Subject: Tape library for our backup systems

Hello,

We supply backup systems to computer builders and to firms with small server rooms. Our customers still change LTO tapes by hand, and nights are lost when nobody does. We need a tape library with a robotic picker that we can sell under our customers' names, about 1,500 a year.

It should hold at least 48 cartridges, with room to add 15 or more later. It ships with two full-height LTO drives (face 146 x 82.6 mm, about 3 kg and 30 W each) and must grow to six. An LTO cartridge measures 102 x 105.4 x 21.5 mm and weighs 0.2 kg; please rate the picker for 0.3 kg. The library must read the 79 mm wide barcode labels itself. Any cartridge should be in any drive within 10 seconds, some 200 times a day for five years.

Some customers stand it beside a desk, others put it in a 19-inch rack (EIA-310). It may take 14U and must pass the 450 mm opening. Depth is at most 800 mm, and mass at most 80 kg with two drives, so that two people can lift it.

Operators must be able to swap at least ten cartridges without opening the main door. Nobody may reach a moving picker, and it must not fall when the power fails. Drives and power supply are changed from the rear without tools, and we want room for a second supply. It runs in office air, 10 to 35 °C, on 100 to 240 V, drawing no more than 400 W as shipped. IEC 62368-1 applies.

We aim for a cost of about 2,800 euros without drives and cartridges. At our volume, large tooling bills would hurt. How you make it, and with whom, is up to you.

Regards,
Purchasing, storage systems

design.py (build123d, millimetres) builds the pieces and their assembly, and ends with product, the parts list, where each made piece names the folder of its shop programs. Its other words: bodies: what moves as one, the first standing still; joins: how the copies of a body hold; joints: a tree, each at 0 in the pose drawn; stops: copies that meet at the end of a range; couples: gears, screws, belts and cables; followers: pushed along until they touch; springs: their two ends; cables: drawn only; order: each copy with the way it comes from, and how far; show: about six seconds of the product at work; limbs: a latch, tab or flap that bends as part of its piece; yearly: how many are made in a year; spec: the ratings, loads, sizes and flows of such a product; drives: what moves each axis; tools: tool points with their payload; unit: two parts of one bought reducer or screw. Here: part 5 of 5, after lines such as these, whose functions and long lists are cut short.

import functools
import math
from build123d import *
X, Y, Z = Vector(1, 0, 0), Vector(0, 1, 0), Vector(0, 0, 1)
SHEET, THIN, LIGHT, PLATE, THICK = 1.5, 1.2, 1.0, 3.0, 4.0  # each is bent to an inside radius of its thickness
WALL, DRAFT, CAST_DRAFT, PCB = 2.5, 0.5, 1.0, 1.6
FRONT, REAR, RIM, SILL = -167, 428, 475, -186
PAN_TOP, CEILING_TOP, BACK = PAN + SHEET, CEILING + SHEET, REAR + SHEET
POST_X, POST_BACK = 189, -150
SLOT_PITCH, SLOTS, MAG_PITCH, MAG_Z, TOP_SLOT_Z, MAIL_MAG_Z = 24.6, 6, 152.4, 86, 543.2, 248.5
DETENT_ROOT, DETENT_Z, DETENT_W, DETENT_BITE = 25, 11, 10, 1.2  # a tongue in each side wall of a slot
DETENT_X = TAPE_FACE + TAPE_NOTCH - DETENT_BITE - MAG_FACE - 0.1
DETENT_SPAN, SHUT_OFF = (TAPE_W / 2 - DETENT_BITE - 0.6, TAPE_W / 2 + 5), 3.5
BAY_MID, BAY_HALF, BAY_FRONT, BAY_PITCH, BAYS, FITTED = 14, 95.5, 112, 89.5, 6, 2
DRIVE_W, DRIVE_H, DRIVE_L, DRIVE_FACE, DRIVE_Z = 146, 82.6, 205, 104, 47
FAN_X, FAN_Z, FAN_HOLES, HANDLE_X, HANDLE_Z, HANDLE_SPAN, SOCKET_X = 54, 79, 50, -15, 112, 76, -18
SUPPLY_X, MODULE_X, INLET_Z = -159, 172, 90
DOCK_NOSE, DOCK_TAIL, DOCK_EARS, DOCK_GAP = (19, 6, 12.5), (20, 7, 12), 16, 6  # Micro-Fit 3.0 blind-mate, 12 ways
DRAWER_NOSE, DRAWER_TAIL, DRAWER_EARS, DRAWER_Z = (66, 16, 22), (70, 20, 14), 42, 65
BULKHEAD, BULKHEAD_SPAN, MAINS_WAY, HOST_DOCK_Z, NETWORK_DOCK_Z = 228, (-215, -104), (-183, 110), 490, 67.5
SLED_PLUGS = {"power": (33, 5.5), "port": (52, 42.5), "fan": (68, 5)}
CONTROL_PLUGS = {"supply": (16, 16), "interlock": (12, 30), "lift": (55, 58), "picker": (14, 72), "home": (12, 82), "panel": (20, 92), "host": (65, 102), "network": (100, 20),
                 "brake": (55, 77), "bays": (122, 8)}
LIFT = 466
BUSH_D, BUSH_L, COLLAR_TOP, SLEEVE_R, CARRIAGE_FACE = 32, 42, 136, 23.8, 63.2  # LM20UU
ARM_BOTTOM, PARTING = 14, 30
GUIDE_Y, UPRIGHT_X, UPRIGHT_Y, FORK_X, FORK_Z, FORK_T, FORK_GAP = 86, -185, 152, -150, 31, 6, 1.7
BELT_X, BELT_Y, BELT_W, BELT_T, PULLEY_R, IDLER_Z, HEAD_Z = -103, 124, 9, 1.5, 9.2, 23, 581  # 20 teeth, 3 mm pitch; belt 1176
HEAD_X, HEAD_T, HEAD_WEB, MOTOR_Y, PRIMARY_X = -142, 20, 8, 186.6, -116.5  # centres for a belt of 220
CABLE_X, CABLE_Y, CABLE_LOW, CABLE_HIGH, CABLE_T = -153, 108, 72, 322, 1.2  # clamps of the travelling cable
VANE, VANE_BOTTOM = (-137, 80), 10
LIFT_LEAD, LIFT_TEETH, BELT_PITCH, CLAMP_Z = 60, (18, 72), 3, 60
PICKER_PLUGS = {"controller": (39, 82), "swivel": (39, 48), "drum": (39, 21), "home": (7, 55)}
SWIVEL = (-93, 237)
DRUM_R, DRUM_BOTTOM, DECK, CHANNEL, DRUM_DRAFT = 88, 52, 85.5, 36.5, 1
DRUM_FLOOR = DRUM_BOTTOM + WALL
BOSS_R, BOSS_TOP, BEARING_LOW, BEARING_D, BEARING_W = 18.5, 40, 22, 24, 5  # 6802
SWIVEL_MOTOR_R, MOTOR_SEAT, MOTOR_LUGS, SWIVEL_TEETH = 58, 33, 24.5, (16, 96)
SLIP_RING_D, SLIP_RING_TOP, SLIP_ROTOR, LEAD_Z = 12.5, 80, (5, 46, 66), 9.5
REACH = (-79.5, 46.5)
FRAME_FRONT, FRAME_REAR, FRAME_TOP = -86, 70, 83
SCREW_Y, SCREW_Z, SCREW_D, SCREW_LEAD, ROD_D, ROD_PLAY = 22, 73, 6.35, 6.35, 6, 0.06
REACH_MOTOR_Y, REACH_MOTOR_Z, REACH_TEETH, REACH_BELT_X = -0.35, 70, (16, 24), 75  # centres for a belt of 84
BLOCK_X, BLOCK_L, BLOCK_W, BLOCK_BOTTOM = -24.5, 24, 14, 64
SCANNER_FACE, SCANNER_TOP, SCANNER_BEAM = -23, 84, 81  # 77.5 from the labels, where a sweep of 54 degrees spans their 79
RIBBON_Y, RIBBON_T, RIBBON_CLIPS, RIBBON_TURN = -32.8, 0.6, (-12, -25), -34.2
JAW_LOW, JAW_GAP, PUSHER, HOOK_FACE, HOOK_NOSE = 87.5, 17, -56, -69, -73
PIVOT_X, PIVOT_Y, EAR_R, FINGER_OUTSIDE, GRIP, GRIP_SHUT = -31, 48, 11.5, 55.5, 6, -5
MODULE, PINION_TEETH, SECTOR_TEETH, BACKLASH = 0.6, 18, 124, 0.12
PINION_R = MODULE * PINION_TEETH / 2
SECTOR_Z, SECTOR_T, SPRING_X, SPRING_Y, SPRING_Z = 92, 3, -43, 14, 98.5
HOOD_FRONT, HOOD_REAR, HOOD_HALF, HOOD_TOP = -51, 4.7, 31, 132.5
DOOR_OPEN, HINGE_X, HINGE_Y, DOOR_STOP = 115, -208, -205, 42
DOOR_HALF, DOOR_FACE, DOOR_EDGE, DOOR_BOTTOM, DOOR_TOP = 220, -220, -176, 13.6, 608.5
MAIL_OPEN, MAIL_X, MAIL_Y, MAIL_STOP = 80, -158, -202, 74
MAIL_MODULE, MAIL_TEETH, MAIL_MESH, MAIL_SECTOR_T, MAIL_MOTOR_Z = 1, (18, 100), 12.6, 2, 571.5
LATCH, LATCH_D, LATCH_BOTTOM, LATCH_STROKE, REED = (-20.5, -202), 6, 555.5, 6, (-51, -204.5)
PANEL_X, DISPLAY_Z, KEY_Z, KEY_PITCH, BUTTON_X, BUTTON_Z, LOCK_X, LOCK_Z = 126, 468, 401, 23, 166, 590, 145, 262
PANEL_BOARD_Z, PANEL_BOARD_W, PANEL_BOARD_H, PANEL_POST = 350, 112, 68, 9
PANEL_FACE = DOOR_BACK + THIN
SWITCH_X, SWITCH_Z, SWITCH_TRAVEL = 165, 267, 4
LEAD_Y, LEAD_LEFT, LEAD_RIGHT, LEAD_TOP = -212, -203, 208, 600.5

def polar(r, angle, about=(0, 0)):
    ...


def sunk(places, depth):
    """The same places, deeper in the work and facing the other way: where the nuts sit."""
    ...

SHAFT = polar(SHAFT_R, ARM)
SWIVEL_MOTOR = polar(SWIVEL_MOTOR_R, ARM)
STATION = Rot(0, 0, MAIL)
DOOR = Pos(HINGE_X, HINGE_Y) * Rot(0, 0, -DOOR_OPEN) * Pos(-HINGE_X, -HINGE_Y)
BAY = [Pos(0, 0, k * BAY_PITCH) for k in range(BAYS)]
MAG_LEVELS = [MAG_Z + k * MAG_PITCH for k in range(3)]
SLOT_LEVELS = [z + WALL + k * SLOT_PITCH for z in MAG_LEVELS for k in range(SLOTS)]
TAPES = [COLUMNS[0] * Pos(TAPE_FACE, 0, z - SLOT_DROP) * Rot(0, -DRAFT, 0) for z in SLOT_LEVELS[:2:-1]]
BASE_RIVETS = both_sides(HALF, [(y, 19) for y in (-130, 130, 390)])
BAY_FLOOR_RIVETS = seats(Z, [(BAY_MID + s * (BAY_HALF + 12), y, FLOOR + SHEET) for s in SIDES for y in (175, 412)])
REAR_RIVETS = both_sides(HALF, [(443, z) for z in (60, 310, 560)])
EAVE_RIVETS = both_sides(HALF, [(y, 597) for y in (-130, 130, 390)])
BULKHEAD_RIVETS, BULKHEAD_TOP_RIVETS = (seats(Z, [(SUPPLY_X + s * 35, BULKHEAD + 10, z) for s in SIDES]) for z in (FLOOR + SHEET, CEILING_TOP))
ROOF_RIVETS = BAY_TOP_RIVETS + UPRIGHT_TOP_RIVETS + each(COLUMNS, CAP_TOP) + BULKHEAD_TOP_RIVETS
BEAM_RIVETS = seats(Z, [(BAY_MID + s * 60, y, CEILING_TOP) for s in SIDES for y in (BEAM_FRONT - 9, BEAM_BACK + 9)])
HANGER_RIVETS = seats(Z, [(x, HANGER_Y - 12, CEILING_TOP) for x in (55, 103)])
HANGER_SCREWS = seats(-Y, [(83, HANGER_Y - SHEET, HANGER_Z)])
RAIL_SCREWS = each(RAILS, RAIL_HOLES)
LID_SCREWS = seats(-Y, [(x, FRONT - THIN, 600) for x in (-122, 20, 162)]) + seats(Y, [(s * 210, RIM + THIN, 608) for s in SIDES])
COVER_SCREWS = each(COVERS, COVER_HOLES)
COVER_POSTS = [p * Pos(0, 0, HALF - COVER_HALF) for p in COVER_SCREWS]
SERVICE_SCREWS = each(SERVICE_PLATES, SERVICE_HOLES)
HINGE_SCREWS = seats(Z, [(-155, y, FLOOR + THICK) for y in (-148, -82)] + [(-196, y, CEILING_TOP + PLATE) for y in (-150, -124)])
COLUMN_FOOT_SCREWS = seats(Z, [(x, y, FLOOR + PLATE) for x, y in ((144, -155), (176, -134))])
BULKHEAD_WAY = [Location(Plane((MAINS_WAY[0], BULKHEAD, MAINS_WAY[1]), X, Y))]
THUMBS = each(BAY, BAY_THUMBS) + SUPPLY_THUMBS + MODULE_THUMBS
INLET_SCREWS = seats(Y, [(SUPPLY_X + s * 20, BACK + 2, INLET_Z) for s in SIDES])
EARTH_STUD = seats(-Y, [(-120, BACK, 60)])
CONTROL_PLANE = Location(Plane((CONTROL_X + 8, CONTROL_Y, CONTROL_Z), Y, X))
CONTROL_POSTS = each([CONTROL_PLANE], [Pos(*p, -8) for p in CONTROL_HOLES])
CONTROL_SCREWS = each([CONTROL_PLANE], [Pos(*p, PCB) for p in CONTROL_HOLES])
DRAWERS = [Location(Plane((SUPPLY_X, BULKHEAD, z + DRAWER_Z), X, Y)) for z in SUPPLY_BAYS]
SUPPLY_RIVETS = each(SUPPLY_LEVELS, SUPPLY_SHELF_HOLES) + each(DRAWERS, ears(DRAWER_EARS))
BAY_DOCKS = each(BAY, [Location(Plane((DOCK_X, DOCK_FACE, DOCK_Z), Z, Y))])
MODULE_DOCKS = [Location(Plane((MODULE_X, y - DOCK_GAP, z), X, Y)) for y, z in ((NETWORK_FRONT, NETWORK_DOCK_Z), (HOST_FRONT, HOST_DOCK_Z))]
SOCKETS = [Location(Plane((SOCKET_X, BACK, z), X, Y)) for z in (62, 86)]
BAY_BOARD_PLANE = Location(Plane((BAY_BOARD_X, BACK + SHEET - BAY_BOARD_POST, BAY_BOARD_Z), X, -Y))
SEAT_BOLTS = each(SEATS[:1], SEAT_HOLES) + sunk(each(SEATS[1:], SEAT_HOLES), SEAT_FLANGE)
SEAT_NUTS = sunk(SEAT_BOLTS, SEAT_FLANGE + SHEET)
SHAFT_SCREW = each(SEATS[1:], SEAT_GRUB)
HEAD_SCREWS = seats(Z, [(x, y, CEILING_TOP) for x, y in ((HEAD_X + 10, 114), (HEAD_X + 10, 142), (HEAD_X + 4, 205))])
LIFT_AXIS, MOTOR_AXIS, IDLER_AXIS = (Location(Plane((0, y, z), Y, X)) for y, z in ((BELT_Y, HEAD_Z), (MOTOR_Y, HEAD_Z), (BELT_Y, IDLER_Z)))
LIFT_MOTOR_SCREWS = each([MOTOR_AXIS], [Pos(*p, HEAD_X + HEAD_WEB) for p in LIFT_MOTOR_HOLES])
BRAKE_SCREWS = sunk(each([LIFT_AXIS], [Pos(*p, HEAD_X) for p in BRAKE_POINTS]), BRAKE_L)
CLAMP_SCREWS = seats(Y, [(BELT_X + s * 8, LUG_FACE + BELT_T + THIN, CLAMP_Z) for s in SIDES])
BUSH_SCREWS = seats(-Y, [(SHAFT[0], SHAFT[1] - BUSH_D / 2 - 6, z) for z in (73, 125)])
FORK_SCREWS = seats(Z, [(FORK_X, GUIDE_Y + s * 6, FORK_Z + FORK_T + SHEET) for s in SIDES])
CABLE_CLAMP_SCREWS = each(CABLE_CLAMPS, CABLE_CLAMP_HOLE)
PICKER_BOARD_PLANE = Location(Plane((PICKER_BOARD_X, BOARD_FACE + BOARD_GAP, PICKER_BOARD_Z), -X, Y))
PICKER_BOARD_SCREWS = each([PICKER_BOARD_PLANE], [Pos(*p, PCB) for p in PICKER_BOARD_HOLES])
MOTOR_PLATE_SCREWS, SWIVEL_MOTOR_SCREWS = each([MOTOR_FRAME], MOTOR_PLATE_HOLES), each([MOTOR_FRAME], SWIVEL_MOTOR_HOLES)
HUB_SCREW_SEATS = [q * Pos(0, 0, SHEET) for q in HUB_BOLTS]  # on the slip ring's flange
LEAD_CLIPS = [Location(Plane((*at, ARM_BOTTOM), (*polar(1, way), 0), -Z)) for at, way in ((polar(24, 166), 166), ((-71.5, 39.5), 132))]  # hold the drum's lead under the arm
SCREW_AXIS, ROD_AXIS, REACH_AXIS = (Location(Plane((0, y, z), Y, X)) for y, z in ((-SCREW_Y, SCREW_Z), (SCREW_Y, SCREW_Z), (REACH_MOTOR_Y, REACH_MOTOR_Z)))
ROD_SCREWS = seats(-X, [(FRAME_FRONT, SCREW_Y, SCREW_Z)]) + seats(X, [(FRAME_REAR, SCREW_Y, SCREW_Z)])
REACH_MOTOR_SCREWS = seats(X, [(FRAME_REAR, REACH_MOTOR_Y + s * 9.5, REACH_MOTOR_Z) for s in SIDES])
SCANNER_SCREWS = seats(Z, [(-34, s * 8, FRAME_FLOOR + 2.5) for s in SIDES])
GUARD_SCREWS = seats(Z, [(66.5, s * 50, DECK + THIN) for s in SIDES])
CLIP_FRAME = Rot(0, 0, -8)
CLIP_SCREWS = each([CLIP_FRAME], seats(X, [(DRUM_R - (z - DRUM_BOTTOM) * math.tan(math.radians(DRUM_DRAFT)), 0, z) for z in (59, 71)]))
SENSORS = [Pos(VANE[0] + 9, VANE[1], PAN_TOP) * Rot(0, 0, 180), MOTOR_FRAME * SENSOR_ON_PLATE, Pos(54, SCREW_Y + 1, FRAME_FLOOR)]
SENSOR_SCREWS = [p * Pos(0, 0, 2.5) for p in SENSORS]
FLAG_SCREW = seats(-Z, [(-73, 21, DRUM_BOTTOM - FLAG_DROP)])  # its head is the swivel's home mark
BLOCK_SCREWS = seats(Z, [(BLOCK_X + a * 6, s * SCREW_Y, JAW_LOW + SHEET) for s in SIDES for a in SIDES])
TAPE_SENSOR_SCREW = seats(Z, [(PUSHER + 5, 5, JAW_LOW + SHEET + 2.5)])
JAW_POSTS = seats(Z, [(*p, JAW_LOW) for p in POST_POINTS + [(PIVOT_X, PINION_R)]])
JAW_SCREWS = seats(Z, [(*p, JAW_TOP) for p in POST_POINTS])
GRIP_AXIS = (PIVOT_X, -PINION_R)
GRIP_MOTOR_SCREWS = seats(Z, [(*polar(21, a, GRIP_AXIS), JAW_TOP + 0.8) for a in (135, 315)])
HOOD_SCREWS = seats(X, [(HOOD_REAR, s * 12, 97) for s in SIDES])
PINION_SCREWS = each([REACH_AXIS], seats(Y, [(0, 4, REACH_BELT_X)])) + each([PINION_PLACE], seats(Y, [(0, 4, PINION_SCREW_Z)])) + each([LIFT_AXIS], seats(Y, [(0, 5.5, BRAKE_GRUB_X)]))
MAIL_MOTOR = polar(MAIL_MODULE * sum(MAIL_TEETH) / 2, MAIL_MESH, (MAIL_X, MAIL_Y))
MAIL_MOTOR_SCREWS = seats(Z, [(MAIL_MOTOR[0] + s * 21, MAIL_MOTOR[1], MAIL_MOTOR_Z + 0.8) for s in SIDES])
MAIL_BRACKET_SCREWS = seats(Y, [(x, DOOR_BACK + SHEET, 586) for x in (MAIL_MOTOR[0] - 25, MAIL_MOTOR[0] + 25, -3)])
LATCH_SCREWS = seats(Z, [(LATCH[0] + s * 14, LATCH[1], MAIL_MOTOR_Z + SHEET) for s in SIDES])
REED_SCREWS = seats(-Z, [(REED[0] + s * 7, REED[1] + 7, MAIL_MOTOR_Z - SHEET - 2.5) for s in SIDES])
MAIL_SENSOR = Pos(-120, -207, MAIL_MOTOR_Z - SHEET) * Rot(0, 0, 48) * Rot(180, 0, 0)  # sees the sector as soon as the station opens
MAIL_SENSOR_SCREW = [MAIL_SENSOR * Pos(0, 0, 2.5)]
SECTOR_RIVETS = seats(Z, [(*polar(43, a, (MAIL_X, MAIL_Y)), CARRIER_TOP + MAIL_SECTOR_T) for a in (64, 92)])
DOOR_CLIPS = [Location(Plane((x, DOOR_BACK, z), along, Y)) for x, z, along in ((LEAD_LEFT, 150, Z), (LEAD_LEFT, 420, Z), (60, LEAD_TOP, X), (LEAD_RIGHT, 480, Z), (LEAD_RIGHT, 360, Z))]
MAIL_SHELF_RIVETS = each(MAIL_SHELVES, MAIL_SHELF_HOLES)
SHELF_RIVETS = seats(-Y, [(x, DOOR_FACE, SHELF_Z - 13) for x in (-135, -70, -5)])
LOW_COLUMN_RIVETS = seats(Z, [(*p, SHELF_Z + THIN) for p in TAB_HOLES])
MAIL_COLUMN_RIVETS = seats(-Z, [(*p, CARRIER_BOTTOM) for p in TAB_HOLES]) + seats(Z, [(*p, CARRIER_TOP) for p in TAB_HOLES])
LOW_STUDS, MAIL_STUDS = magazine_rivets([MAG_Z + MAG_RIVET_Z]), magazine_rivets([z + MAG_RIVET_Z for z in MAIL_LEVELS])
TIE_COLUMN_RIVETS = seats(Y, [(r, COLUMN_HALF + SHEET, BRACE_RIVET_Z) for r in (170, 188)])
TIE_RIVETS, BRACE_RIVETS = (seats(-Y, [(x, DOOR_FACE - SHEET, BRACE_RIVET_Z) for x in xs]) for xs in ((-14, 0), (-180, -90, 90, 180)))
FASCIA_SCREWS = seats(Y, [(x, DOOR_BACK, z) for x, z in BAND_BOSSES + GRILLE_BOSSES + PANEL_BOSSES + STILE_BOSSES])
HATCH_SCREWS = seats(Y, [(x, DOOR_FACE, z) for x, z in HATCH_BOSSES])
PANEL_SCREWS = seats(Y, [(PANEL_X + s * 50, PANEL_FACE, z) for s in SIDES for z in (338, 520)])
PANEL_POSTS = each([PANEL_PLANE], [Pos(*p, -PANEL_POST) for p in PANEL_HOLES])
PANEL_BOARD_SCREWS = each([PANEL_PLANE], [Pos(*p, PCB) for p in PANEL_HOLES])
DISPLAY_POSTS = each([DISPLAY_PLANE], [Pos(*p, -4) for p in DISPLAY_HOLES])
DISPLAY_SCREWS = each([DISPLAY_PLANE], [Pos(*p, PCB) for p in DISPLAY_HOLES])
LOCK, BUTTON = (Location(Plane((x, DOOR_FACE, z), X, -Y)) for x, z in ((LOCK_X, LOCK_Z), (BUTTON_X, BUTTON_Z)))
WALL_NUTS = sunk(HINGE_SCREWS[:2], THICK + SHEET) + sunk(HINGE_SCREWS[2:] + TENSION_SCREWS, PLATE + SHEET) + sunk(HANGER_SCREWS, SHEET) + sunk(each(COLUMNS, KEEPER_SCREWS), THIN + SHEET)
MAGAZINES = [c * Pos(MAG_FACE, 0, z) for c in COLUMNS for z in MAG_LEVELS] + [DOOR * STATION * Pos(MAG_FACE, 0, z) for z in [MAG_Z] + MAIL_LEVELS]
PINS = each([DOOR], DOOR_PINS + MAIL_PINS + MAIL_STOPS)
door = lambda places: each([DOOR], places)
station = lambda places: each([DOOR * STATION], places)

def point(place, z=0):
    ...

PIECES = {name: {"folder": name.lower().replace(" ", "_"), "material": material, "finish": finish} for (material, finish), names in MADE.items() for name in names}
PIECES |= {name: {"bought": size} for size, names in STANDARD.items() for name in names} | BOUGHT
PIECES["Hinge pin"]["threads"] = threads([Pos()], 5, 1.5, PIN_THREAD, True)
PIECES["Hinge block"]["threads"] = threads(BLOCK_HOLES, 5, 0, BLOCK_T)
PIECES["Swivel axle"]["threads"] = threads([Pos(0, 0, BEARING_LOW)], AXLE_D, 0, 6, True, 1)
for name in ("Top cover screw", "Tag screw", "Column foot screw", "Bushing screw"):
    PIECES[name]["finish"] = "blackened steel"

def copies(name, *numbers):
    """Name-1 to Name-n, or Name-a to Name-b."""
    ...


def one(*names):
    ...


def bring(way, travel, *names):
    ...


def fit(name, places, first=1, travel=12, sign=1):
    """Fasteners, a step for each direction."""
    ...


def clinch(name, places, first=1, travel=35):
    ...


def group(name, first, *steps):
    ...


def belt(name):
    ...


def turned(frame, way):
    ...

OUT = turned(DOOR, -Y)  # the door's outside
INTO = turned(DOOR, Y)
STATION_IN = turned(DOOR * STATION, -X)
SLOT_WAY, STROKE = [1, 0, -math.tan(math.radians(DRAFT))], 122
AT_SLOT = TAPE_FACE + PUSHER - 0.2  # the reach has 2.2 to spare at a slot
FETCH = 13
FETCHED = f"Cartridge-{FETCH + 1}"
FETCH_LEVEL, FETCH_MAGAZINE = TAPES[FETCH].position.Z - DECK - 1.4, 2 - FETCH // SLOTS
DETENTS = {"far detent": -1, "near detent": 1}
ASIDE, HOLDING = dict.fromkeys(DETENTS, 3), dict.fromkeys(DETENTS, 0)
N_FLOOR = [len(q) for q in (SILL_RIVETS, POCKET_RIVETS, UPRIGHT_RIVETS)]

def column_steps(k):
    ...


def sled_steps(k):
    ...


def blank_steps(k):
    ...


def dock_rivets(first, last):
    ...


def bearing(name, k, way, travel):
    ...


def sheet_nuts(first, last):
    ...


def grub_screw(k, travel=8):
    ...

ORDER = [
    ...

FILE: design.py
    group("right bay", "Right bay wall", bring(-X, 15, *copies("Sled rail", 7, 12)), fit("Rail screw", RAIL_SCREWS[12:], 13), bring(X, 20, "@module dock 1"), bring(X, 20, "@module dock 2"), dock_rivets(20, 23)),
    group("bulkhead", "Supply bulkhead", fit("Wall grommet", BULKHEAD_WAY, 3), bring(Y, 20, *copies("Supply socket", 2)), fit("Supply rivet", SUPPLY_RIVETS[4:], 5)),
    bring(Z, 600, "@left bay"), bring(Z, 600, "@right bay"), bring(Z, 600, "@bulkhead"), fit("Floor rivet", BAY_FLOOR_RIVETS + BULKHEAD_RIVETS, 1 + sum(N_FLOOR)),
    bring(Y, 30, *copies("Supply shelf", 2)), fit("Supply rivet", SUPPLY_RIVETS[:4]),
    *column_steps(0), *column_steps(1),
    group("gripper", "Lower gripper plate", clinch("Gripper post", JAW_POSTS), bring(Z, 10, "Tape sensor"), fit("Clamp screw", TAPE_SENSOR_SCREW, 3), bring(-Z, 5, "Ribbon clip-2")),
    group("grip motor", "Grip motor", bring(-Z, 15, "Grip motor shaft")),
    group("grip drive", "Upper gripper plate", sheet_nuts(7, 10), bring(Z, 20, "@grip motor"), fit("Hood screw", GRIP_MOTOR_SCREWS), bring(-Z, 16, "Grip pinion"), fit("Pinion screw", PINION_SCREWS[1:2], 2, 6)),
    group("reach motor", "Reach motor", bring(X, 15, "Reach motor shaft")),
    group("reach", "Reach frame", sheet_nuts(3, 6), bring(Z, 30, "Home sensor-2"), fit("Sensor screw", SENSOR_SCREWS[2:], 3),
          {"put": ["@reach motor"], "path": [[-12, 0, 0], [0, 0, 30]]}, fit("Motor screw", REACH_MOTOR_SCREWS, 3), bring(X, 12, "Reach motor pulley"), fit("Pinion screw", PINION_SCREWS[:1], travel=6),
          bring(Z, 30, "Lead nut"), bring(-X, 170, "Lead screw"), bearing("Screw bearing", 1, -X, 8), bearing("Screw bearing", 2, X, 15), bring(X, 12, "Screw pulley"),
          bring(-Z, 8, "Screw clip"), bring(-X, 6, "Screw spacer"), bring(-X, 6, "Screw nut"), grub_screw(5), belt("Reach belt"),
          group("rod", "Guide rod", bring(-X, 80, "Slide block")), bring(Z, 30, "@rod"), fit("Rod screw", ROD_SCREWS)),
    group("swivel motor", "Swivel motor", bring(Z, 15, "Swivel motor shaft")),
    group("swivel drive", "Swivel motor plate", sheet_nuts(2, 2), bring(-Z, 20, "@swivel motor"), fit("Motor screw", SWIVEL_MOTOR_SCREWS), bring(Z, 20, "Swivel motor pulley"), grub_screw(4),
          bring(Z, 10, "Home sensor-1"), fit("Sensor screw", SENSOR_SCREWS[1:2], 2)),
    group("slip ring", "Slip ring", bring(-Z, 15, "Slip ring rotor")),
    # The upper bearing is pressed on the axle first. Then the axle is pressed into the lower one, whose inner ring stands on a tube anvil from below.
    group("axle", "Swivel axle", bring(-Z, 40, "Swivel wheel"), bearing("Axle bearing", 2, -Z, 30)),
    group("drum", "Drum", bring(-Z, 15, "Stop pin"), bring(turned(CLIP_FRAME, -X), 10, "Cable clip"), fit("Drum screw", CLIP_SCREWS, 3), bring(Z, 35, "Ribbon clip-1"), bring(Z, 40, "@reach"),
          bring(-Z, 8, "Flag spacer"), fit("Flag screw", FLAG_SCREW, travel=20)),
    group("picker", "Carriage", bring(Z, 90, "Ball bushing-1"), bring(Z, 50, "Ball bushing-2"), fit("Bushing screw", BUSH_SCREWS), bring(Z, 20, "Stop peg"), bring(-Z, 20, "Home vane", *copies("Lead clip", 2)),
          bring(Z, 20, "Guide fork"), bring(Z, 10, "Cable bracket"), fit("Fork screw", FORK_SCREWS, travel=20), bring(Y, 10, "Cable clamp-1"), fit("Clamp screw", CABLE_CLAMP_SCREWS[:1]),
          bring(Y, 10, *copies("Board spacer", 2)), bring(-X, 50, "Picker board"), fit("Picker board screw", PICKER_BOARD_SCREWS),
          bearing("Axle bearing", 1, Z, 25), bring(Z, 20, "Axle spacer"), bring(Z, 35, "@swivel drive"), fit("Carriage screw", MOTOR_PLATE_SCREWS, 3),
          bring(Z, 30, "@axle"), bring(-Z, 20, "Lock nut"), belt("Swivel belt"), bring(Z, 30, "@drum"), bring(Z, 45, "@slip ring"), fit("Hub screw", HUB_SCREW_SEATS, travel=20),
          bring(Z, 35, "Barcode scanner"), fit("Scanner screw", SCANNER_SCREWS), bring(Z, 10, "Belt guard"), fit("Drum screw", GUARD_SCREWS),
          bring(Z, 20, "@gripper"), fit("Block screw", BLOCK_SCREWS), bring(Z, 20, "Far finger"), bring(Z, 20, "Grip idler"), bring(Z, 20, "Near finger"), bring(Z, 10, "Grip spring"),
          bring(Z, 25, "@grip drive"), fit("Gripper screw", JAW_SCREWS), bring(Z, 45, "Gripper hood"), fit("Hood screw", HOOD_SCREWS, 3)),
    bring(Z, 620, "@picker"), bring(Z, 620, "Guide shaft"),
    group("lift motor", "Lift motor", bring(X, 15, "Lift motor shaft")),
    # The first bearing is pressed on the shaft, then by its outer ring into the head. The second is pressed by both rings at once, with the head's back and the shaft's stub on a stepped anvil.
    group("head shaft", "Pulley shaft", bearing("Head bearing", 1, X, 60)),
    group("lift head", "Lift head", bring(X, 45, "@head shaft"), bring(X, 50, "Head spacer"), bearing("Head bearing", 2, X, 45),
          bring(X, 40, "Lift wheel"), grub_screw(1, 22), bring(X, 30, "Lift pulley"), grub_screw(2), bring(-X, 20, "Brake hub"), fit("Pinion screw", PINION_SCREWS[2:], 3, 6),
          bring(-X, 25, "Lift brake"), fit("Brake screw", BRAKE_SCREWS, travel=35),
          bring(-X, 35, "@lift motor"), bring(X, 20, "Lift motor pulley"), grub_screw(3), belt("Reduction belt"), fit("Lift motor screw", LIFT_MOTOR_SCREWS, travel=15)),
    group("ceiling", "Ceiling", fit("Bracket nut", WALL_NUTS[2:4], 3), fit("Seat nut", SEAT_NUTS[2:], 3, 5), bring(-Z, 20, "Ceiling beam"),
          group("hanger", "Column hanger", fit("Bracket nut", WALL_NUTS[6:7], 7), fit("Hanger bolt", HANGER_SCREWS)), bring(-Z, 50, "@hanger"), fit("Ceiling rivet", BEAM_RIVETS + HANGER_RIVETS),
          bring(-Z, 20, "Shaft seat-2"), fit("Seat screw", SEAT_BOLTS[2:], 3), bring(-Z, 10, "Bumper-2"), bring(-Z, 60, "@lift head"), fit("Head screw", HEAD_SCREWS)),
    bring(Z, 80, "@ceiling"), fit("Ceiling rivet", ROOF_RIVETS, 7), fit("Shaft screw", SHAFT_SCREW), belt("Lift belt"),
    {"put": one("Belt clamp"), "path": [[0, 0, 110], [-28, 0, 0], [0, -42, 0], [-110, 0, 0]]}, fit("Carriage screw", CLAMP_SCREWS, travel=48),
    group("left side", "Left wall", clinch("Cover nut", COVER_POSTS[:4], travel=8), bring(X, 15, *copies("Service strip", 2)), clinch("Service nut", SERVICE_SCREWS[:4], travel=8),
          bring(X, 15, "Door clip-6")),
    group("interlock", "Interlock switch", bring(-Y, 20, "Interlock plunger")),
    group("right side", "Right wall", clinch("Cover nut", COVER_POSTS[4:], 5, 8), bring(-X, 15, *copies("Service strip", 3, 4)), clinch("Service nut", SERVICE_SCREWS[4:], 5, 8),
          bring(-X, 30, "Switch bracket"), bring(-Y, 20, "Catch plate"), bring(-Y, 55, "@interlock")),
    bring(-X, 60, "@left side"), bring(X, 100, "@right side"), fit("Base rivet", BASE_RIVETS), fit("Wall rivet", EAVE_RIVETS, 7),
    group("rear", "Rear panel", fit("Rear nut", sunk(THUMBS, 0)), clinch("Earth stud", EARTH_STUD), fit("Earth lug", EARTH_STUD), fit("Earth nut", EARTH_STUD)),
    {"put": ["@rear"], "path": [[0, 15, 0], [0, 0, 630]]}, fit("Wall rivet", REAR_RIVETS),
    group("column foot", "Column foot", bring(Z, 15, "Locating pin")), bring(Z, 10, "@column foot"), fit("Column foot screw", COLUMN_FOOT_SCREWS),
    bring(-Y, 110, "Lower hinge plate"), fit("Bracket screw", HINGE_SCREWS[:2]),
    bring(Y, 60, "Mains inlet"), fit("Inlet screw", INLET_SCREWS),
    group("controller", "Controller tray", clinch("Controller standoff", CONTROL_POSTS), bring(X, 70, "Controller board"), fit("Board screw", CONTROL_SCREWS, 9)),
    bring(Y, 240, "Power supply", "Supply blank", "Host interface", "Network module"), bring(Y, 240, "@controller"),
    *(s for k in range(FITTED) for s in sled_steps(k)), *(s for k in range(BAYS - FITTED) for s in blank_steps(k)), fit("Thumbscrew", THUMBS),
    group("mail column", "Mail column", clinch("Magazine stud", station(MAIL_STUDS), 15, 8)),
    group("mail station", "Mail carrier", fit("Hinge nut", PINS[3:4], 2), bring(Z, 10, "Hinge block", "Mail magnet"), bring(OUT, 20, "Mail hatch"), fit("Fascia screw", door(HATCH_SCREWS), 14),
          bring(INTO, 140, "@mail column"), fit("Column rivet", station(MAIL_COLUMN_RIVETS), 17), bring(STATION_IN, 95, "Magazine-8", "Magazine-9")),
    group("low column", "Low column", clinch("Magazine stud", station(LOW_STUDS), 13, 8), bring(turned(DOOR * STATION, Y), 10, "Column tie"), fit("Column rivet", station(TIE_COLUMN_RIVETS), 25),
          bring(-Z, 20, "Door shelf"), fit("Column rivet", station(LOW_COLUMN_RIVETS), 13)),
    group("panel board", "Panel board", bring(OUT, 10, *copies("Key", 4))),
    group("panel", "Panel plate", clinch("Panel standoff", door(PANEL_POSTS)), clinch("Display standoff", door(DISPLAY_POSTS)), bring(OUT, 10, "@panel board"), bring(OUT, 10, "Display"),
          fit("Board screw", door(PANEL_BOARD_SCREWS), 13), fit("Display screw", door(DISPLAY_SCREWS))),
    group("mail motor", "Mail motor", bring(-Z, 15, "Mail pinion")),
    group("mail latch", "Mail latch", bring(-Z, 20, "Mail bolt")),
    group("mail drive", "Mail bracket", sheet_nuts(11, 13), bring(Z, 20, "@mail motor"), fit("Mail motor screw", door(MAIL_MOTOR_SCREWS)),
          bring(-Z, 10, "Home sensor-3", "Mail switch"), fit("Sensor screw", door(MAIL_SENSOR_SCREW), 4), bring(Z, 25, "@mail latch"), fit("Latch screw", door(LATCH_SCREWS + REED_SCREWS))),
    group("band", "Top band", bring(OUT, 35, "Power button"), bring(INTO, 25, "Button nut")),
    group("door", "Door panel", bring(Z, 10, "Door block"), bring(-Z, 15, *copies("Door dowel", 2)), fit("Hinge nut", PINS[1:2]), bring(INTO, 15, *copies("Door clip", len(DOOR_CLIPS))),
          bring(OUT, 90, "Lock barrel", "Lock plug"), bring(INTO, 70, "Barrel nut"), bring(INTO, 10, "Lock cam"),
          bring(INTO, 60, "Mail shelf-1"), fit("Mail shelf rivet", door(MAIL_SHELF_RIVETS[:2])), bring(INTO, 60, "@low column"), fit("Shelf rivet", door(SHELF_RIVETS)),
          bring(OUT, 20, "Door brace"), fit("Brace rivet", door(BRACE_RIVETS)), fit("Tie rivet", door(TIE_RIVETS)), bring(STATION_IN, 95, "Magazine-7"),
          bring(Z, 5, "Thrust washer-3"), bring(OUT, 140, "@mail station"), bring(Z, 5, "Thrust washer-4"), {"put": one("Mail shelf-2"), "path": [[0, 0, 5], [60 * v for v in INTO]]},
          fit("Mail shelf rivet", door(MAIL_SHELF_RIVETS[2:]), 3), fit("Hinge pin", PINS[2:], 2, 15),
          {"put": one("Mail sector"), "path": [[0, 0, 8], [90 * v for v in INTO]]}, fit("Sector rivet", door(SECTOR_RIVETS)),
          {"put": ["@mail drive"], "path": [[0, 0, 3.2], [60 * v for v in INTO]]}, fit("Mail bracket screw", door(MAIL_BRACKET_SCREWS)),
          bring(OUT, 30, "Lower grille", "Panel fascia", "Stile"), bring(OUT, 30, "@band"), fit("Fascia screw", door(FASCIA_SCREWS)), bring(INTO, 60, "@panel"), fit("Panel screw", door(PANEL_SCREWS))),
    bring(Z, 5, "Thrust washer-1"), {"put": ["@door"], "path": [[0, 0, 6], [-60, -60, 0]]}, bring(Z, 15, "Thrust washer-2"),
    bring(Z, 15, "Upper hinge plate"), fit("Bracket screw", HINGE_SCREWS[2:], 3), fit("Hinge pin", PINS[1:2], travel=15),
    bring(-X, 10, "Service plate-1"), bring(X, 10, "Service plate-2"), fit("Service screw", SERVICE_SCREWS),
    fit("Cover standoff", COVER_POSTS), bring(-X, 20, "Side cover-1"), bring(X, 20, "Side cover-2"), fit("Cover screw", COVER_SCREWS),
    bring(Z, 30, "Top cover"), fit("Top cover screw", LID_SCREWS),
    {"put": copies("Cartridge", len(TAPES)), "from": SLOT_WAY, "travel": 110},
]
ORDER = [s for step in ORDER for s in (step if isinstance(step, list) else [step])]

BODIES = {
    "cabinet": one("Base pan"),
    "carriage": one("Carriage", "Guide fork", "Belt clamp", "Picker board", "Stop peg", "Swivel motor plate", "Swivel motor", "Swivel belt", "Axle spacer", "Home sensor-1", "Sensor screw-2", "Sheet nut-2")
    + one("Cable bracket", "Cable clamp-1", "Clamp screw-1", "Home vane", "Slip ring rotor")
    + [c for name in ("Ball bushing", "Bushing screw", "Fork screw", "Board spacer", "Picker board screw", "Motor screw", "Axle bearing", "Lead clip") for c in copies(name, 2)] + copies("Carriage screw", 4),
    "drum": one("Drum", "Swivel axle", "Lock nut", "Swivel wheel", "Stop pin", "Reach frame", "Belt guard", "Cable clip", "Barcode scanner", "Reach motor", "Reach belt", "Guide rod", "Home sensor-2", "Sensor screw-3")
    + one("Flag spacer", "Flag screw", "Slip ring", "Ribbon clip-1") + copies("Sheet nut", 3, 6)
    + [c for name in ("Axle bearing inner", "Scanner screw", "Screw bearing", "Rod screw") for c in copies(name, 2)] + copies("Hub screw", 3) + copies("Drum screw", 4) + copies("Motor screw", 3, 4),
    "gripper": one("Lead nut", "Slide block", "Lower gripper plate", "Upper gripper plate", "Gripper hood", "Grip motor", "Grip spring", "Tape sensor", "Clamp screw-3", "Ribbon clip-2")
    + copies("Gripper post", 7) + copies("Block screw", 4) + copies("Gripper screw", 6) + copies("Hood screw", 4) + copies("Sheet nut", 7, 10),
    "near finger": one("Near finger"), "far finger": one("Far finger"), "grip idler": one("Grip idler"), "grip rotor": one("Grip motor shaft", "Grip pinion", "Pinion screw-2"),
    "lead screw": one("Lead screw", "Screw pulley", "Set screw-5", "Screw clip", "Screw spacer", "Screw nut") + copies("Screw bearing inner", 2), "reach rotor": one("Reach motor shaft", "Reach motor pulley", "Pinion screw-1"),
    "swivel rotor": one("Swivel motor shaft", "Swivel motor pulley", "Set screw-4"),
    "pulley shaft": one("Pulley shaft", "Lift wheel", "Lift pulley", "Brake hub", "Pinion screw-3") + copies("Head bearing inner", 2) + copies("Set screw", 2),
    "lift rotor": one("Lift motor shaft", "Lift motor pulley", "Set screw-3"), "idler": one("Idler pulley"),
    "door": one("Door panel", "Door shelf", "Low column", "Magazine-7", "Top band", "Lower grille", "Panel fascia", "Stile", "Panel plate", "Panel board", "Display", "Power button", "Button nut",
                "Lock barrel", "Barrel nut", "Door block", "Hinge nut-1", "Hinge pin-1", "Mail bracket", "Mail motor", "Home sensor-3", "Sensor screw-4", "Mail latch", "Mail switch", "Door brace", "Column tie")
    + [c for name in ("Door dowel", "Thrust washer", "Mail shelf", "Tie rivet", "Mail motor screw") for c in copies(name, 2)] + copies("Mail bracket screw", 3)
    + copies("Sheet nut", 11, 13) + copies("Door clip", len(DOOR_CLIPS)) + copies("Shelf rivet", 3) + copies("Fascia screw", 13)
    + [c for name in ("Mail shelf rivet", "Panel screw", "Panel standoff", "Key", "Display standoff", "Display screw", "Brace rivet", "Latch screw") for c in copies(name, 4)]
    + copies("Board screw", 13, 16) + copies("Magazine stud", 13, 14) + copies("Column rivet", 13, 16) + copies("Column rivet", 25, 26),
    "mail station": one("Mail carrier", "Mail column", "Mail hatch", "Mail sector", "Hinge block", "Hinge nut-2", "Mail magnet") + copies("Magazine", 8, 9) + copies("Sector rivet", 2)
    + copies("Hinge pin", 2, 4) + copies("Thrust washer", 3, 4)
    + copies("Fascia screw", 14, 17) + copies("Magazine stud", 15, 18) + copies("Column rivet", 17, 24),
    "mail pinion": one("Mail pinion"), "mail bolt": one("Mail bolt"), "lock": one("Lock plug", "Lock cam"), "interlock": one("Interlock plunger"),
    "cartridge": one(FETCHED),
}

PRESSED = (
    list(zip(copies("Bracket nut", 9), one("Floor", "Floor", "Ceiling", "Ceiling", "Lift upright", "Lift upright", "Column hanger", "Column cap-1", "Column cap-2")))
    + [(c, host + "-1") for name, n, host in (("Column foot nut", 2, "Floor"), ("Rear nut", len(THUMBS), "Rear panel"), ("Earth stud", 1, "Rear panel"), ("Controller standoff", 4, "Controller tray"), ("Locating pin", 1, "Column foot"),
                                              ("Gripper post", 7, "Lower gripper plate"), ("Panel standoff", 4, "Panel plate"), ("Display standoff", 4, "Panel plate"), ("Stop peg", 1, "Carriage"),
                                              ("Head bearing", 2, "Lift head"), ("Head bearing inner", 2, "Pulley shaft"), ("Axle bearing", 1, "Carriage"), ("Axle bearing inner", 2, "Swivel axle"),
                                              ("Screw bearing", 2, "Reach frame"), ("Screw bearing inner", 2, "Lead screw"), ("Home vane", 1, "Carriage"), ("Door dowel", 2, "Door block"))
       for c in copies(name, n)]
    + [(c, "Left wall-1" if k < 4 else "Right wall-1") for k, c in enumerate(copies("Cover nut", 8))]
    + [(c, f"Service strip-{k // 2 + 1}") for k, c in enumerate(copies("Service nut", 8))] + [(c, f"Bay blank-{k // 2 + 1}") for k, c in enumerate(copies("Blank standoff", 8))]
    + list(zip(copies("Hinge nut", 2), one("Door panel", "Mail carrier")))
    + [(c, f"Sled plate-{k // 4 + 1}") for k, c in enumerate(copies("Sled standoff", 4 * FITTED))] + list(zip(copies("Seat nut", 4), one(*["Base pan"] * 2, *["Ceiling"] * 2)))
    + list(zip(copies("Sheet nut", 13), one("Base pan", "Swivel motor plate", *["Reach frame"] * 4, *["Upper gripper plate"] * 4, *["Mail bracket"] * 3)))
)
STUD_HOSTS = one(*["Column-1"] * 6, *["Column-2"] * 6, *["Low column"] * 2, *["Mail column"] * 4)
STUD_MAGAZINES = [1, 2, 3] * 2 + [4, 5, 6] * 2 + [7] * 2 + [8, 9] * 2
JOINS = (
    [[a, b, "press"] for a, b in PRESSED]
    + [[c, "Base pan-1", "glue"] for c in copies("Foot", 4)] + [[f"Bumper-{k}", f"Shaft seat-{k}", "glue"] for k in (1, 2)] + [["Stop pin-1", "Drum-1", "glue"]]
    + [[c, "Door panel-1", "glue"] for c in copies("Door clip", len(DOOR_CLIPS))] + [["Door clip-6", "Left wall-1", "glue"]]
    + [["Catch plate-1", "Right wall-1", "weld"], ["Switch bracket-1", "Right wall-1", "weld"]]  # spot welds
    + [[c, "Left wall-1" if k < 2 else "Right wall-1", "weld"] for k, c in enumerate(copies("Service strip", 4))]  # spot welds too
    + [["Axle bearing-2", "Carriage-1", "glue"]]  # anaerobic retaining compound of medium strength; it cures after the lock nut has set the preload
    + [["Interlock switch-1", "Switch bracket-1", "snap"]]
    + [["Door block-1", "Door panel-1", "weld"], ["Mail magnet-1", "Mail carrier-1", "glue"]]
    + [["Lead clip-1", "Carriage-1", "glue"], ["Lead clip-2", "Carriage-1", "glue"], ["Ribbon clip-1", "Drum-1", "glue"], ["Ribbon clip-2", "Lower gripper plate-1", "glue"]]
    + [[c, host, "stake"] for c, host in zip(copies("Magazine stud", 18), STUD_HOSTS)] + [[f"Magazine-{k}", c, "snap"] for c, k in zip(copies("Magazine stud", 18), STUD_MAGAZINES)]
    + [[c, host, "solder"] for c, host in zip(copies("Dock plug", BAYS), copies("Sled board", FITTED) + copies("Bay board", BAYS - FITTED))]
    + [[c, "Panel board-1", "solder"] for c in copies("Key", 4)]
    + [[c, f"Magazine-{3 - k // SLOTS}", "snap"] for k, c in enumerate(copies("Cartridge", len(TAPES))) if c != FETCHED]
)


def hinge(name, on, at, axis, moves=None, **more):
    return {"name": name, "type": "hinge", "on": on, "moves": moves or name, "at": list(at), "axis": list(axis), **more}


JOINTS = [
    {"name": "lift", "type": "slide", "on": "cabinet", "moves": "carriage", "at": [*SHAFT, COLLAR_TOP - BUSH_L], "axis": [0, 0, 1], "range": [0, LIFT]},
    hinge("swivel", "carriage", (0, 0, BOSS_TOP), Z, "drum", range=list(SWIVEL)),
    {"name": "reach", "type": "slide", "on": "drum", "moves": "gripper", "at": [BLOCK_X, SCREW_Y, SCREW_Z], "axis": [-1, 0, 0], "range": list(REACH)},
    hinge("grip", "gripper", (PIVOT_X, -PIVOT_Y, SECTOR_Z), Z, "near finger", range=[GRIP_SHUT, GRIP]),
    hinge("grip rotor", "gripper", (*GRIP_AXIS, SECTOR_Z), Z),
    hinge("grip idler", "gripper", (PIVOT_X, PINION_R, SECTOR_Z), Z),
    hinge("far finger", "gripper", (PIVOT_X, PIVOT_Y, SECTOR_Z), Z),
    hinge("lead screw", "drum", point(SCREW_AXIS), X),
    hinge("reach rotor", "drum", point(REACH_AXIS, FRAME_REAR), X),
    hinge("swivel rotor", "carriage", (*SWIVEL_MOTOR, MOTOR_SEAT), Z),
    hinge("pulley shaft", "cabinet", point(LIFT_AXIS, HEAD_X + 10), X),
    hinge("lift rotor", "cabinet", point(MOTOR_AXIS, HEAD_X), X),
    hinge("idler", "cabinet", point(IDLER_AXIS, BELT_X), X),
    hinge("door", "cabinet", (HINGE_X, HINGE_Y, DOOR_BOTTOM), Z, range=[0, DOOR_OPEN], holds_by="hand"),
    hinge("mail station", "door", point(PINS[2]), -Z, range=[0, MAIL_OPEN], after={"door": DOOR_OPEN, "mail bolt": LATCH_STROKE}),
    {"name": "mail bolt", "type": "slide", "on": "door", "moves": "mail bolt", "at": point(DOOR * Pos(*LATCH, MAIL_MOTOR_Z)), "axis": [0, 0, 1], "range": [0, LATCH_STROKE]},
    hinge("mail pinion", "door", point(DOOR * Pos(*MAIL_MOTOR, MAIL_MOTOR_Z)), -Z),
    hinge("lock", "door", point(DOOR * LOCK), INTO, range=[0, 180], after={"door": DOOR_OPEN}, holds_by=["Lock barrel-1", "Lock plug-1"]),
    {"name": "interlock", "type": "slide", "on": "cabinet", "moves": "interlock", "at": [SWITCH_X, POST_BACK, SWITCH_Z], "axis": [0, 1, 0], "range": [0, SWITCH_TRAVEL]},
    {"name": "cartridge", "type": "turn-slide", "on": "cabinet", "moves": "cartridge", "at": [-STROKE, 0, TAPES[FETCH].position.Z], "axis": SLOT_WAY, "about": [0, 0, 1],
     "range": {"slide": [0, STROKE], "turn": [-90, 0]}, "after": {**ASIDE, "cartridge.slide": STROKE}, "comes_out": True, "holds_by": [f"Magazine-{FETCH_MAGAZINE + 1}", FETCHED]},
]


def detent(name, side):
    z, (inner, outer) = SLOT_LEVELS[-1 - FETCH] - MAG_LEVELS[FETCH_MAGAZINE] + DETENT_Z, (side * y for y in DETENT_SPAN)
    box = [[DETENT_ROOT, min(inner, outer), z - DETENT_W / 2 - 0.5], [DETENT_X + 4.5, max(inner, outer), z + DETENT_W / 2 + 0.5]]
    return {"name": name, "of": f"Magazine-{FETCH_MAGAZINE + 1}", "box": box, "at": point(MAGAZINES[FETCH_MAGAZINE] * Pos(DETENT_ROOT, (inner + outer) / 2, z)), "axis": [0, 0, side], "range": [0, 3.5]}


def run(body, d, *corners, frame=Pos()):
    """Points along straight runs; each corner is rounded to a little over three diameters."""
    corners, points = [(frame * Pos(*c)).position for c in corners], []
    for k, (a, b) in enumerate(zip(corners, corners[1:])):
        way, ease = (b - a).normalized(), min(3.4 * d, (b - a).length / (1 + (0 < k < len(corners) - 2)))
        first, last = a + way * ease * (k > 0), b - way * ease * (k < len(corners) - 2)
        points += [[body, [round(v, 2) for v in p], [round(v, 3) for v in way]] for p in ([first, last] if (last - first).length > 1 else [first])]
    return points


def cable(d, colour, *parts):
    """Each part is a body with the corners that are fast to it; between two bodies the cable hangs free."""
    return {"d": d, "finish": colour + " rubber", "through": [p for body, *corners in parts for p in run(body, d, *corners, frame=DOOR if body == "door" else Pos())]}


def plug(board, place, out):
    """From a plug on the board, straight out."""
    return [point(board * Pos(*place), PCB), point(board * Pos(*place), out)]


def under_floor(name):
    """From the controller forward, and down through the floor in a lane of its own."""
    start = plug(CONTROL_PLANE, CONTROL_PLUGS[name], 23)
    x, y, z = start[1][0], 215 - 8 * list(CONTROL_PLUGS).index(name), start[1][2]
    return [*start, (x, y, z), (x, y, 15)]


def across(name, x):
    corners = under_floor(name)
    return [*corners, (x, *corners[-1][1:])]


def from_picker(name, out):
    return plug(PICKER_BOARD_PLANE, PICKER_PLUGS[name], out)


def to_panel(offset):
    """In through the slot of the panel plate."""
    x = PANEL_X + offset
    return (x, -204, 423), (x, PANEL_FACE - PANEL_POST, 423), (x, PANEL_FACE - PANEL_POST - PCB, 418)


def from_sled(k, name, out):
    return plug(BAY[k] * BAY_BOARD_PLANE, SLED_PLUGS[name], out)


def sled_cables(k):
    """From the sled's board to its drive and fan, and from the drive to the SCSI sockets."""
    back, fan = DRIVE_FACE + DRIVE_L, from_sled(k, "fan", 16)
    leads = [cable(d, colour, ("cabinet", *from_sled(k, name, BAY_BOARD_PLANE.position.Y - back))) for name, d, colour in (("power", 5, "black"), ("port", 3, "grey"))]
    return [*leads, cable(2, "red", ("cabinet", *fan, (FAN_X - 24, *fan[1][1:]), (FAN_X - 24, BACK - 20, fan[1][2]))),
            *(cable(4, "grey", ("cabinet", (6, back, q.position.Z + k * BAY_PITCH), (6, BACK - 10, q.position.Z + k * BAY_PITCH))) for q in SOCKETS)]


def tail(place, along, out, depth=DOCK_TAIL[2]):
    """From the tail of a socket, straight out."""
    return [point(place * Pos(along, 0), -depth), point(place * Pos(along, 0), -depth - out)]


def drawer(k, x, out, rise=0):
    return tail(DRAWERS[k] * Pos(0, -rise), x - SUPPLY_X, out, DRAWER_TAIL[2])


def mains(colour, x, *start):
    """A double-insulated core, under the lower shelf and through the bulkhead to the lower socket, and on to the upper one."""
    end = drawer(0, x, 16, -4)
    return [cable(2.5, colour, ("cabinet", *start, (x, 270, MAINS_WAY[1]), (x, end[1][1], MAINS_WAY[1]), *end[::-1])), cable(2.5, colour, ("cabinet", *drawer(0, x, 16, 4), *drawer(1, x, 16)[::-1]))]


def low_lane(name, y, x):
    """From the controller down, and across in the upper layer under the floor."""
    start = plug(CONTROL_PLANE, CONTROL_PLUGS[name], 19)
    out, at, z = start[1]
    return [*start, (out, at, min(z - 30, 120)), (out, y, min(z - 30, 120)), (out, y, 26), (x, y, 26)]

def module_lead(name, dock, y):
    start, end = plug(CONTROL_PLANE, CONTROL_PLUGS[name], 31), tail(dock, 0, 20)
    return cable(4, "grey", ("cabinet", *start, (start[1][0], y, start[1][2]), *end[::-1]))


def flat_cable(core):
    """One of the cores that lie side by side between the controller and the picker board; its loop hangs between two clamps."""
    (u, v), (a, b), x, y = CONTROL_PLUGS["picker"], PICKER_PLUGS["controller"], CABLE_X + core, 191 + core
    start, end, web, face = plug(CONTROL_PLANE, (u, v + core), 23), plug(PICKER_BOARD_PLANE, (a - core, b), 22), UPRIGHT_Y - SHEET - CABLE_T / 2, CABLE_Y + CABLE_T / 2
    return cable(CABLE_T, "#d8d4c8", ("cabinet", *start, (start[1][0], y, start[1][2]), (start[1][0], y, 15), (x, y, 15), (x, y, 350), (x, 144, 350), (x, 144, 340), (x, web, 331), (x, web, CABLE_HIGH - 10)),
                 ("carriage", (x, face, CABLE_LOW - 12), (x, face, CABLE_LOW + 12), (x, end[1][1], CABLE_LOW + 26), *end[::-1]))


def ribbon(core):
    """One of seven cores from the slip ring to the gripper. It rolls in a loop beside the lead nut, turns up through the lower plate, and enters the hood from the rear."""
    o, under, over, up = core * RIBBON_T, JAW_LOW - 1.2, JAW_LOW + SHEET + 1.8, HOOD_REAR - 2.7
    y, lane, low = RIBBON_Y + o, -24.2 - o, DRUM_FLOOR + 1.2
    motor = [(up, lane, over), (up, lane, 115), (-10, lane, 115), (*polar(17.5, -42 - 4 * core, GRIP_AXIS), 115)]
    sensor = [(-6, lane, over), (-12, -13.5 - o, over - 0.6), (-42, -13.5 - o, over - 0.6), (-42, -4 - o, over - 0.6), (PUSHER + 8, -4 - o, over - 0.6)]
    return cable(RIBBON_T, "#a9a6a0", ("drum", (o - 1, -5.6, 59), (o - 1, -18 - o, 59), (o - 26, -18 - o, 59), (o - 26, y, 57.5), (RIBBON_CLIPS[0] - 7, y, low), (22, y, low)),
                 ("gripper", (-14, y, under), (RIBBON_TURN, y, under), (RIBBON_TURN, y, over), (-26, y, over), (-19, y - 1.5, over), (HOOD_REAR + 6 - o, y - 1.5, over), (HOOD_REAR + 6 - o, lane, over), *(sensor if core > 0 else motor)))


# Rails, all from the plug-in supply, which limits each and comes on with the power button (mains 100 to 240 V through the switched and fused inlet; supply and cabinet are earthed at one stud):
#   24 V 6 A: through the controller's 5 A fuse. The controller and the picker board (0.5 A fuse) each make 5 V and 3.3 V from it for logic, encoders, sensors, scanner and panel.
#     The door interlock, which the lock's cam shuts, passes it on to the mail station (1 A fuse), and to a relay whose coil is fed through the mail station's magnetic switch and the bays' loop.
#     The relay feeds the lift's brake, and through a diode the lift's bridge and the picker's three (2.5 A fuse): an open door, mail station, drive bay or module bay stops them all, and the falling lift can't hold the brake off.
#   12 V 10 A and 5 V 16 A: by one trunk to the six bays' sockets; each sled's board has fuses for drive (4 A and 2 A) and fan (0.5 A).
#     5 V also goes to the controller, and from its fuses to the host interface (2.5 A) and the network module (1 A), with their serial links.
# Swivel motor (1.2 A) and encoder, swivel home sensor: picker board, two leads along the arm.
# Reach motor (1.2 A) and encoder, grip stepper (0.25 A), reach home sensor, cartridge sensor, scanner: picker board, 14 cores up the hollow axle to the slip ring;
#   from there three leads and the gripper's ribbon. The fingers find their home on their stops.
# Picker board: both 24 V rails and a serial link by the flat cable that hangs in a loop in the upright.
# Keys, display, power button: panel board, door cable. Mail stepper (0.25 A), bolt (0.3 A), sensor and switch: drivers on the controller, door cable, then two leads from the panel board.
# Bays: an RS-485 bus from the controller joins the trunk at the lowest socket; straps in each socket give the address, and the sled's board speaks RS-422 to its drive. A blank's board only bridges the loop.
# Loop: in series through two ways of the six bays' and the two modules' sockets, each pair bridged by the sled's or blank's board or the module's plug.
#   It runs out and back in the bus cable, the trunk and the modules' leads. In a bay's socket power takes 4 of the 12 ways, the bus 2, the address 3 and the loop 2.
CABLES = [
    *mains("brown", MAINS_WAY[0] - 7, (SUPPLY_X - 7, BACK - 40, 100), (SUPPLY_X - 7, 350, 100)),
    *mains("blue", MAINS_WAY[0], (SUPPLY_X + 7, BACK - 40, 100), (SUPPLY_X + 7, 350, 100)),
    cable(2.5, "green", ("cabinet", (SUPPLY_X, BACK - 40, 72), (SUPPLY_X, 370, 72), (-136, 370, 60), (-136, REAR - 1.5, 60), (-124, REAR - 1, 60))),
    *mains("green", MAINS_WAY[0] + 7, (-120, REAR - 1.3, 64), (-120, REAR - 2, 100), (-135, 350, MAINS_WAY[1])),
    cable(6, "black", ("cabinet", *across("supply", -150), (-150, 215, 70), (-138, 184, 150), *drawer(0, -138, 30)[::-1])),
    cable(6, "black", ("cabinet", *drawer(0, -166, 22), *drawer(1, -166, 22)[::-1])),
    cable(6, "black", ("cabinet", *drawer(0, -129, 34), *tail(BAY_DOCKS[2], 0, 192)[::-1])),
    *(cable(6, "black", ("cabinet", *tail(a, 6.5, 22), *tail(b, -6.5, 22)[::-1])) for a, b in zip(BAY_DOCKS, BAY_DOCKS[1:])),
    cable(3, "grey", ("cabinet", *low_lane("bays", 180, -143), (-143, 180, 55), *tail(BAY_DOCKS[0], -6, 160)[::-1])),
    cable(5, "grey", ("cabinet", *across("lift", -150), (-150, 199, 520), (-211, MOTOR_Y, 520), (-211, MOTOR_Y, HEAD_Z - 17))),
    cable(2.5, "black", ("cabinet", *low_lane("brake", 184, -159), (-159, 184, 520), (-146, 161, 545), (-146, 161, HEAD_Z - 11), (-146, BELT_Y + 18, HEAD_Z - 11))),
    *(flat_cable(1.3 * k) for k in range(-3, 4)),
    cable(2, "black", ("cabinet", *across("home", -166), (-166, 160, 22), (-166, 140, 22), (-154, 115, 8), (-154, VANE[1] + 4, 8), (VANE[0] - 4, VANE[1] + 4, 8))),
    cable(4, "black", ("cabinet", *across("interlock", 200), (200, -100, 15), (200, -100, SWITCH_Z), (SWITCH_X, -100, SWITCH_Z), (SWITCH_X, POST_BACK + 28, SWITCH_Z))),
    cable(5, "#8b8d8f", ("cabinet", *across("panel", -212), (-212, 40, 15), (-202, 0, 15), (-202, -106, 15), (-202, -106, 52), (-182.5, -134, 52), (-182.5, -179, 52), (-168, -190, 52)),
          ("door", (-190, -178, 52), (LEAD_LEFT, LEAD_Y, 52), (LEAD_LEFT, LEAD_Y, LEAD_TOP), (LEAD_RIGHT, LEAD_Y, LEAD_TOP), (LEAD_RIGHT, LEAD_Y, 320), (PANEL_X - 5, -204, 320), *to_panel(-5))),
    cable(2, "black", ("door", (BUTTON_X, DOOR_FACE + 10, BUTTON_Z), (BUTTON_X, -202, BUTTON_Z), *to_panel(12))),
    cable(2.5, "black", ("door", (MAIL_MOTOR[0] + 17.5, MAIL_MOTOR[1], 590), (44, MAIL_MOTOR[1], 590), (44, -204, 423), *to_panel(-23))),
    cable(2, "black", ("door", (LATCH[0] + 10, LATCH[1], 590), (40, LATCH[1], 590), (40, -208, 430), *to_panel(-27))),
    cable(1.5, "black", ("door", (REED[0] + 11.5, REED[1], 567), (-33, -210, 567), (9, -210, 567), (9, -206, 582), (LATCH[0] + 10, -206, 582))),
    cable(1.5, "black", ("door", point(MAIL_SENSOR * Pos(-4, 0, 1.2)), (-136, -207, 568), (-136, -197, 590), (*polar(17.5, 200, MAIL_MOTOR), 590))),
    cable(1, "#d8d4c8", ("door", (PANEL_X + 35, PANEL_FACE - PANEL_POST, 415), (PANEL_X + 35, PANEL_FACE - 4 - PCB, DISPLAY_Z - 39))),
    module_lead("network", MODULE_DOCKS[0], 300), module_lead("host", MODULE_DOCKS[1], 240),
    *(c for k in range(FITTED) for c in sled_cables(k)),
    # The carriage's three leads are tied together under its arm, out of the way of stop pin, fingers and stored cartridges
    cable(3, "black", ("carriage", *from_picker("swivel", 22), (-128, 104, 75), (-128, 104, 11), (-115, 90, 11), (-108, 66, 11), (-75, 56, 11), (-58, 48, 11))),
    cable(1.5, "black", ("carriage", *from_picker("home", 22), (-128.5, 100, 50), (-128.5, 100, 13), (-117, 86, 13), (-109, 63, 13), (-88, 55, 13),
                        *(point(SENSORS[1] * Pos(x, 0, z)) for x, z in ((-17, -21.5), (-17, 1.5), (-4, 1.5))))),
    cable(4, "black", ("carriage", *from_picker("drum", 22), (-133, 102, 50), (-133, 102, 10), (-119, 84, 10), (-112, 62, 10),
                      *(point(LEAD_CLIPS[1] * Pos(x, 0, ARM_BOTTOM - LEAD_Z)) for x in (19, -22)), (*polar(40, 166), LEAD_Z), (*polar(-1.5, 166), LEAD_Z), (0, 0, SLIP_ROTOR[1]))),
    cable(3, "black", ("drum", (SLIP_RING_D / 2, 0, REACH_MOTOR_Z), (FRAME_REAR - SHEET - 53, 0, REACH_MOTOR_Z))),
    cable(1.5, "black", ("drum", (-SLIP_RING_D / 2, 0, 63), (-14, 0, 63), (-14, 0, SCANNER_TOP - 14))),
    cable(1.5, "black", ("drum", (*polar(SLIP_RING_D / 2, 45), 62), (17, 17, 61), point(SENSORS[2] * Pos(-4, -2, 2)))),
    *(ribbon(k) for k in range(-3, 4)),
]

product = {
    "name": "Rack tape library with robotic picker",
    "yearly": 1500,
    "pieces": PIECES,
    "bodies": BODIES,
    "joins": JOINS,
    "joints": JOINTS,
    "stops": [
        {"joint": "lift", "at": 0, "between": ["Carriage-1", "Bumper-1"]}, {"joint": "lift", "at": LIFT, "between": ["Ball bushing-2", "Bumper-2"]},
        {"joint": "reach", "at": REACH[0], "between": ["Lead nut-1", "Screw bearing-2"]}, {"joint": "reach", "at": REACH[1], "between": ["Lead nut-1", "Screw bearing-1"]},
        {"joint": "grip", "at": GRIP_SHUT, "between": ["Near finger-1", "Gripper post-3"]},
        {"joint": "door", "at": 0, "between": ["Door dowel-2", "Lower hinge plate-1"]}, {"joint": "door", "at": DOOR_OPEN, "between": ["Door panel-1", "Floor-1"]},
        {"joint": "mail station", "at": 0, "between": ["Mail carrier-1", "Door panel-1"]}, {"joint": "mail station", "at": MAIL_OPEN, "between": ["Hinge pin-4", "Mail shelf-1"]},
    ],
    "couples": [
        {"follows": "pulley shaft", "drive": "lift", "ratio": -360 / LIFT_LEAD, "between": ["Lift pulley-1", "Belt clamp-1"], "belt": "Lift belt-1"},
        {"follows": "idler", "drive": "pulley shaft", "between": ["Idler pulley-1", "Lift pulley-1"], "belt": "Lift belt-1"},
        {"follows": "lift rotor", "drive": "pulley shaft", "between": ["Lift motor pulley-1", "Lift wheel-1"], "belt": "Reduction belt-1"},
        {"follows": "swivel rotor", "drive": "swivel", "between": ["Swivel motor pulley-1", "Swivel wheel-1"], "belt": "Swivel belt-1"},
        {"follows": "lead screw", "drive": "reach", "ratio": 360 / SCREW_LEAD, "between": ["Lead screw-1", "Lead nut-1"], "unit": True},
        {"follows": "reach rotor", "drive": "lead screw", "between": ["Reach motor pulley-1", "Screw pulley-1"], "belt": "Reach belt-1"},
        {"follows": "grip rotor", "drive": "grip", "ratio": -SECTOR_TEETH / PINION_TEETH, "between": ["Grip pinion-1", "Near finger-1"]},
        {"follows": "grip idler", "drive": "grip rotor", "ratio": -1, "between": ["Grip idler-1", "Grip pinion-1"]},
        {"follows": "far finger", "drive": "grip idler", "ratio": -PINION_TEETH / SECTOR_TEETH, "between": ["Far finger-1", "Grip idler-1"]},
        {"follows": "mail pinion", "drive": "mail station", "ratio": -MAIL_TEETH[1] / MAIL_TEETH[0], "between": ["Mail pinion-1", "Mail sector-1"]},
    ],
    "limbs": [detent(name, s) for name, s in DETENTS.items()],
    "followers": [{"joint": "interlock", "between": ["Interlock plunger-1", "Lock cam-1"], "toward": -1}],
    "springs": [{"copy": "Grip spring-1", "from": ["near finger", [SPRING_X, 1.5 - SPRING_Y, SPRING_Z]], "to": ["far finger", [SPRING_X, SPRING_Y - 1.5, SPRING_Z]]}],
    "drives": [
        {"joint": "lift", "by": ["Lift motor-1", "Lift motor shaft-1"], "rated": 60, "peak": 95, "speed": 300, "brake": True},
        {"joint": "swivel", "by": ["Swivel motor-1", "Swivel motor shaft-1"], "rated": 0.5, "peak": 1.1, "speed": 180},
        {"joint": "reach", "by": ["Reach motor-1", "Reach motor shaft-1"], "rated": 30, "peak": 60, "speed": 150},
        {"joint": "grip", "by": ["Grip motor-1", "Grip motor shaft-1"], "rated": 0.2, "peak": 0.25, "speed": 60},
        {"joint": "mail station", "by": ["Mail motor-1", "Mail pinion-1"], "rated": 1.8, "peak": 2, "speed": 20},
        {"joint": "mail bolt", "by": ["Mail latch-1", "Mail bolt-1"], "rated": 2, "peak": 4, "speed": 100},
    ],
    "tools": [{"on": "Lower gripper plate-1", "at": [PUSHER, 0, JAW_LOW + SHEET], "payload_kg": 0.3}],
    "cables": CABLES,
    "order": ORDER,
    "show": [
        {"move": {"lift": SLOT_LEVELS[14] - DECK, "reach": AT_SLOT - STROKE}, "seconds": 1.2},  # reads the labels
        {"move": {"lift": FETCH_LEVEL, "reach": 0, "grip": GRIP}, "seconds": 0.9},
        {"move": {"reach": AT_SLOT}, "seconds": 0.3},
        {"move": {"grip": 0, **ASIDE}, "seconds": 0.1},
        {"move": {"reach": AT_SLOT - STROKE, "cartridge.slide": STROKE}, "seconds": 0.82},
        {"move": {"swivel": -90, "cartridge.turn": -90, **HOLDING}, "seconds": 0.5},  # brings it before the upper drive
        {"move": {"swivel": 0, "cartridge.turn": 0, **ASIDE}, "seconds": 0.5},
        {"move": {"reach": AT_SLOT, "cartridge.slide": 0}, "seconds": 0.82},
        {"move": {"grip": GRIP, **HOLDING}, "seconds": 0.1},
        {"move": {"reach": 0}, "seconds": 0.3},
        {"move": {"lift": FETCH_LEVEL + 1.1, "swivel": -90, "grip": GRIP_SHUT}, "seconds": 0.5},
        {"move": {"reach": AT_SLOT + HOOK_NOSE - PUSHER}, "seconds": 0.2},  # the stroke with which the shut fingers push a cartridge on until the drive takes it
        {"move": {"reach": 0, "mail bolt": LATCH_STROKE}, "seconds": 0.2},
        {"move": {"mail station": 20}, "seconds": 1},
    ],
    "spec": {"grams": 73000, "volts": 230, "watts": 350},
}
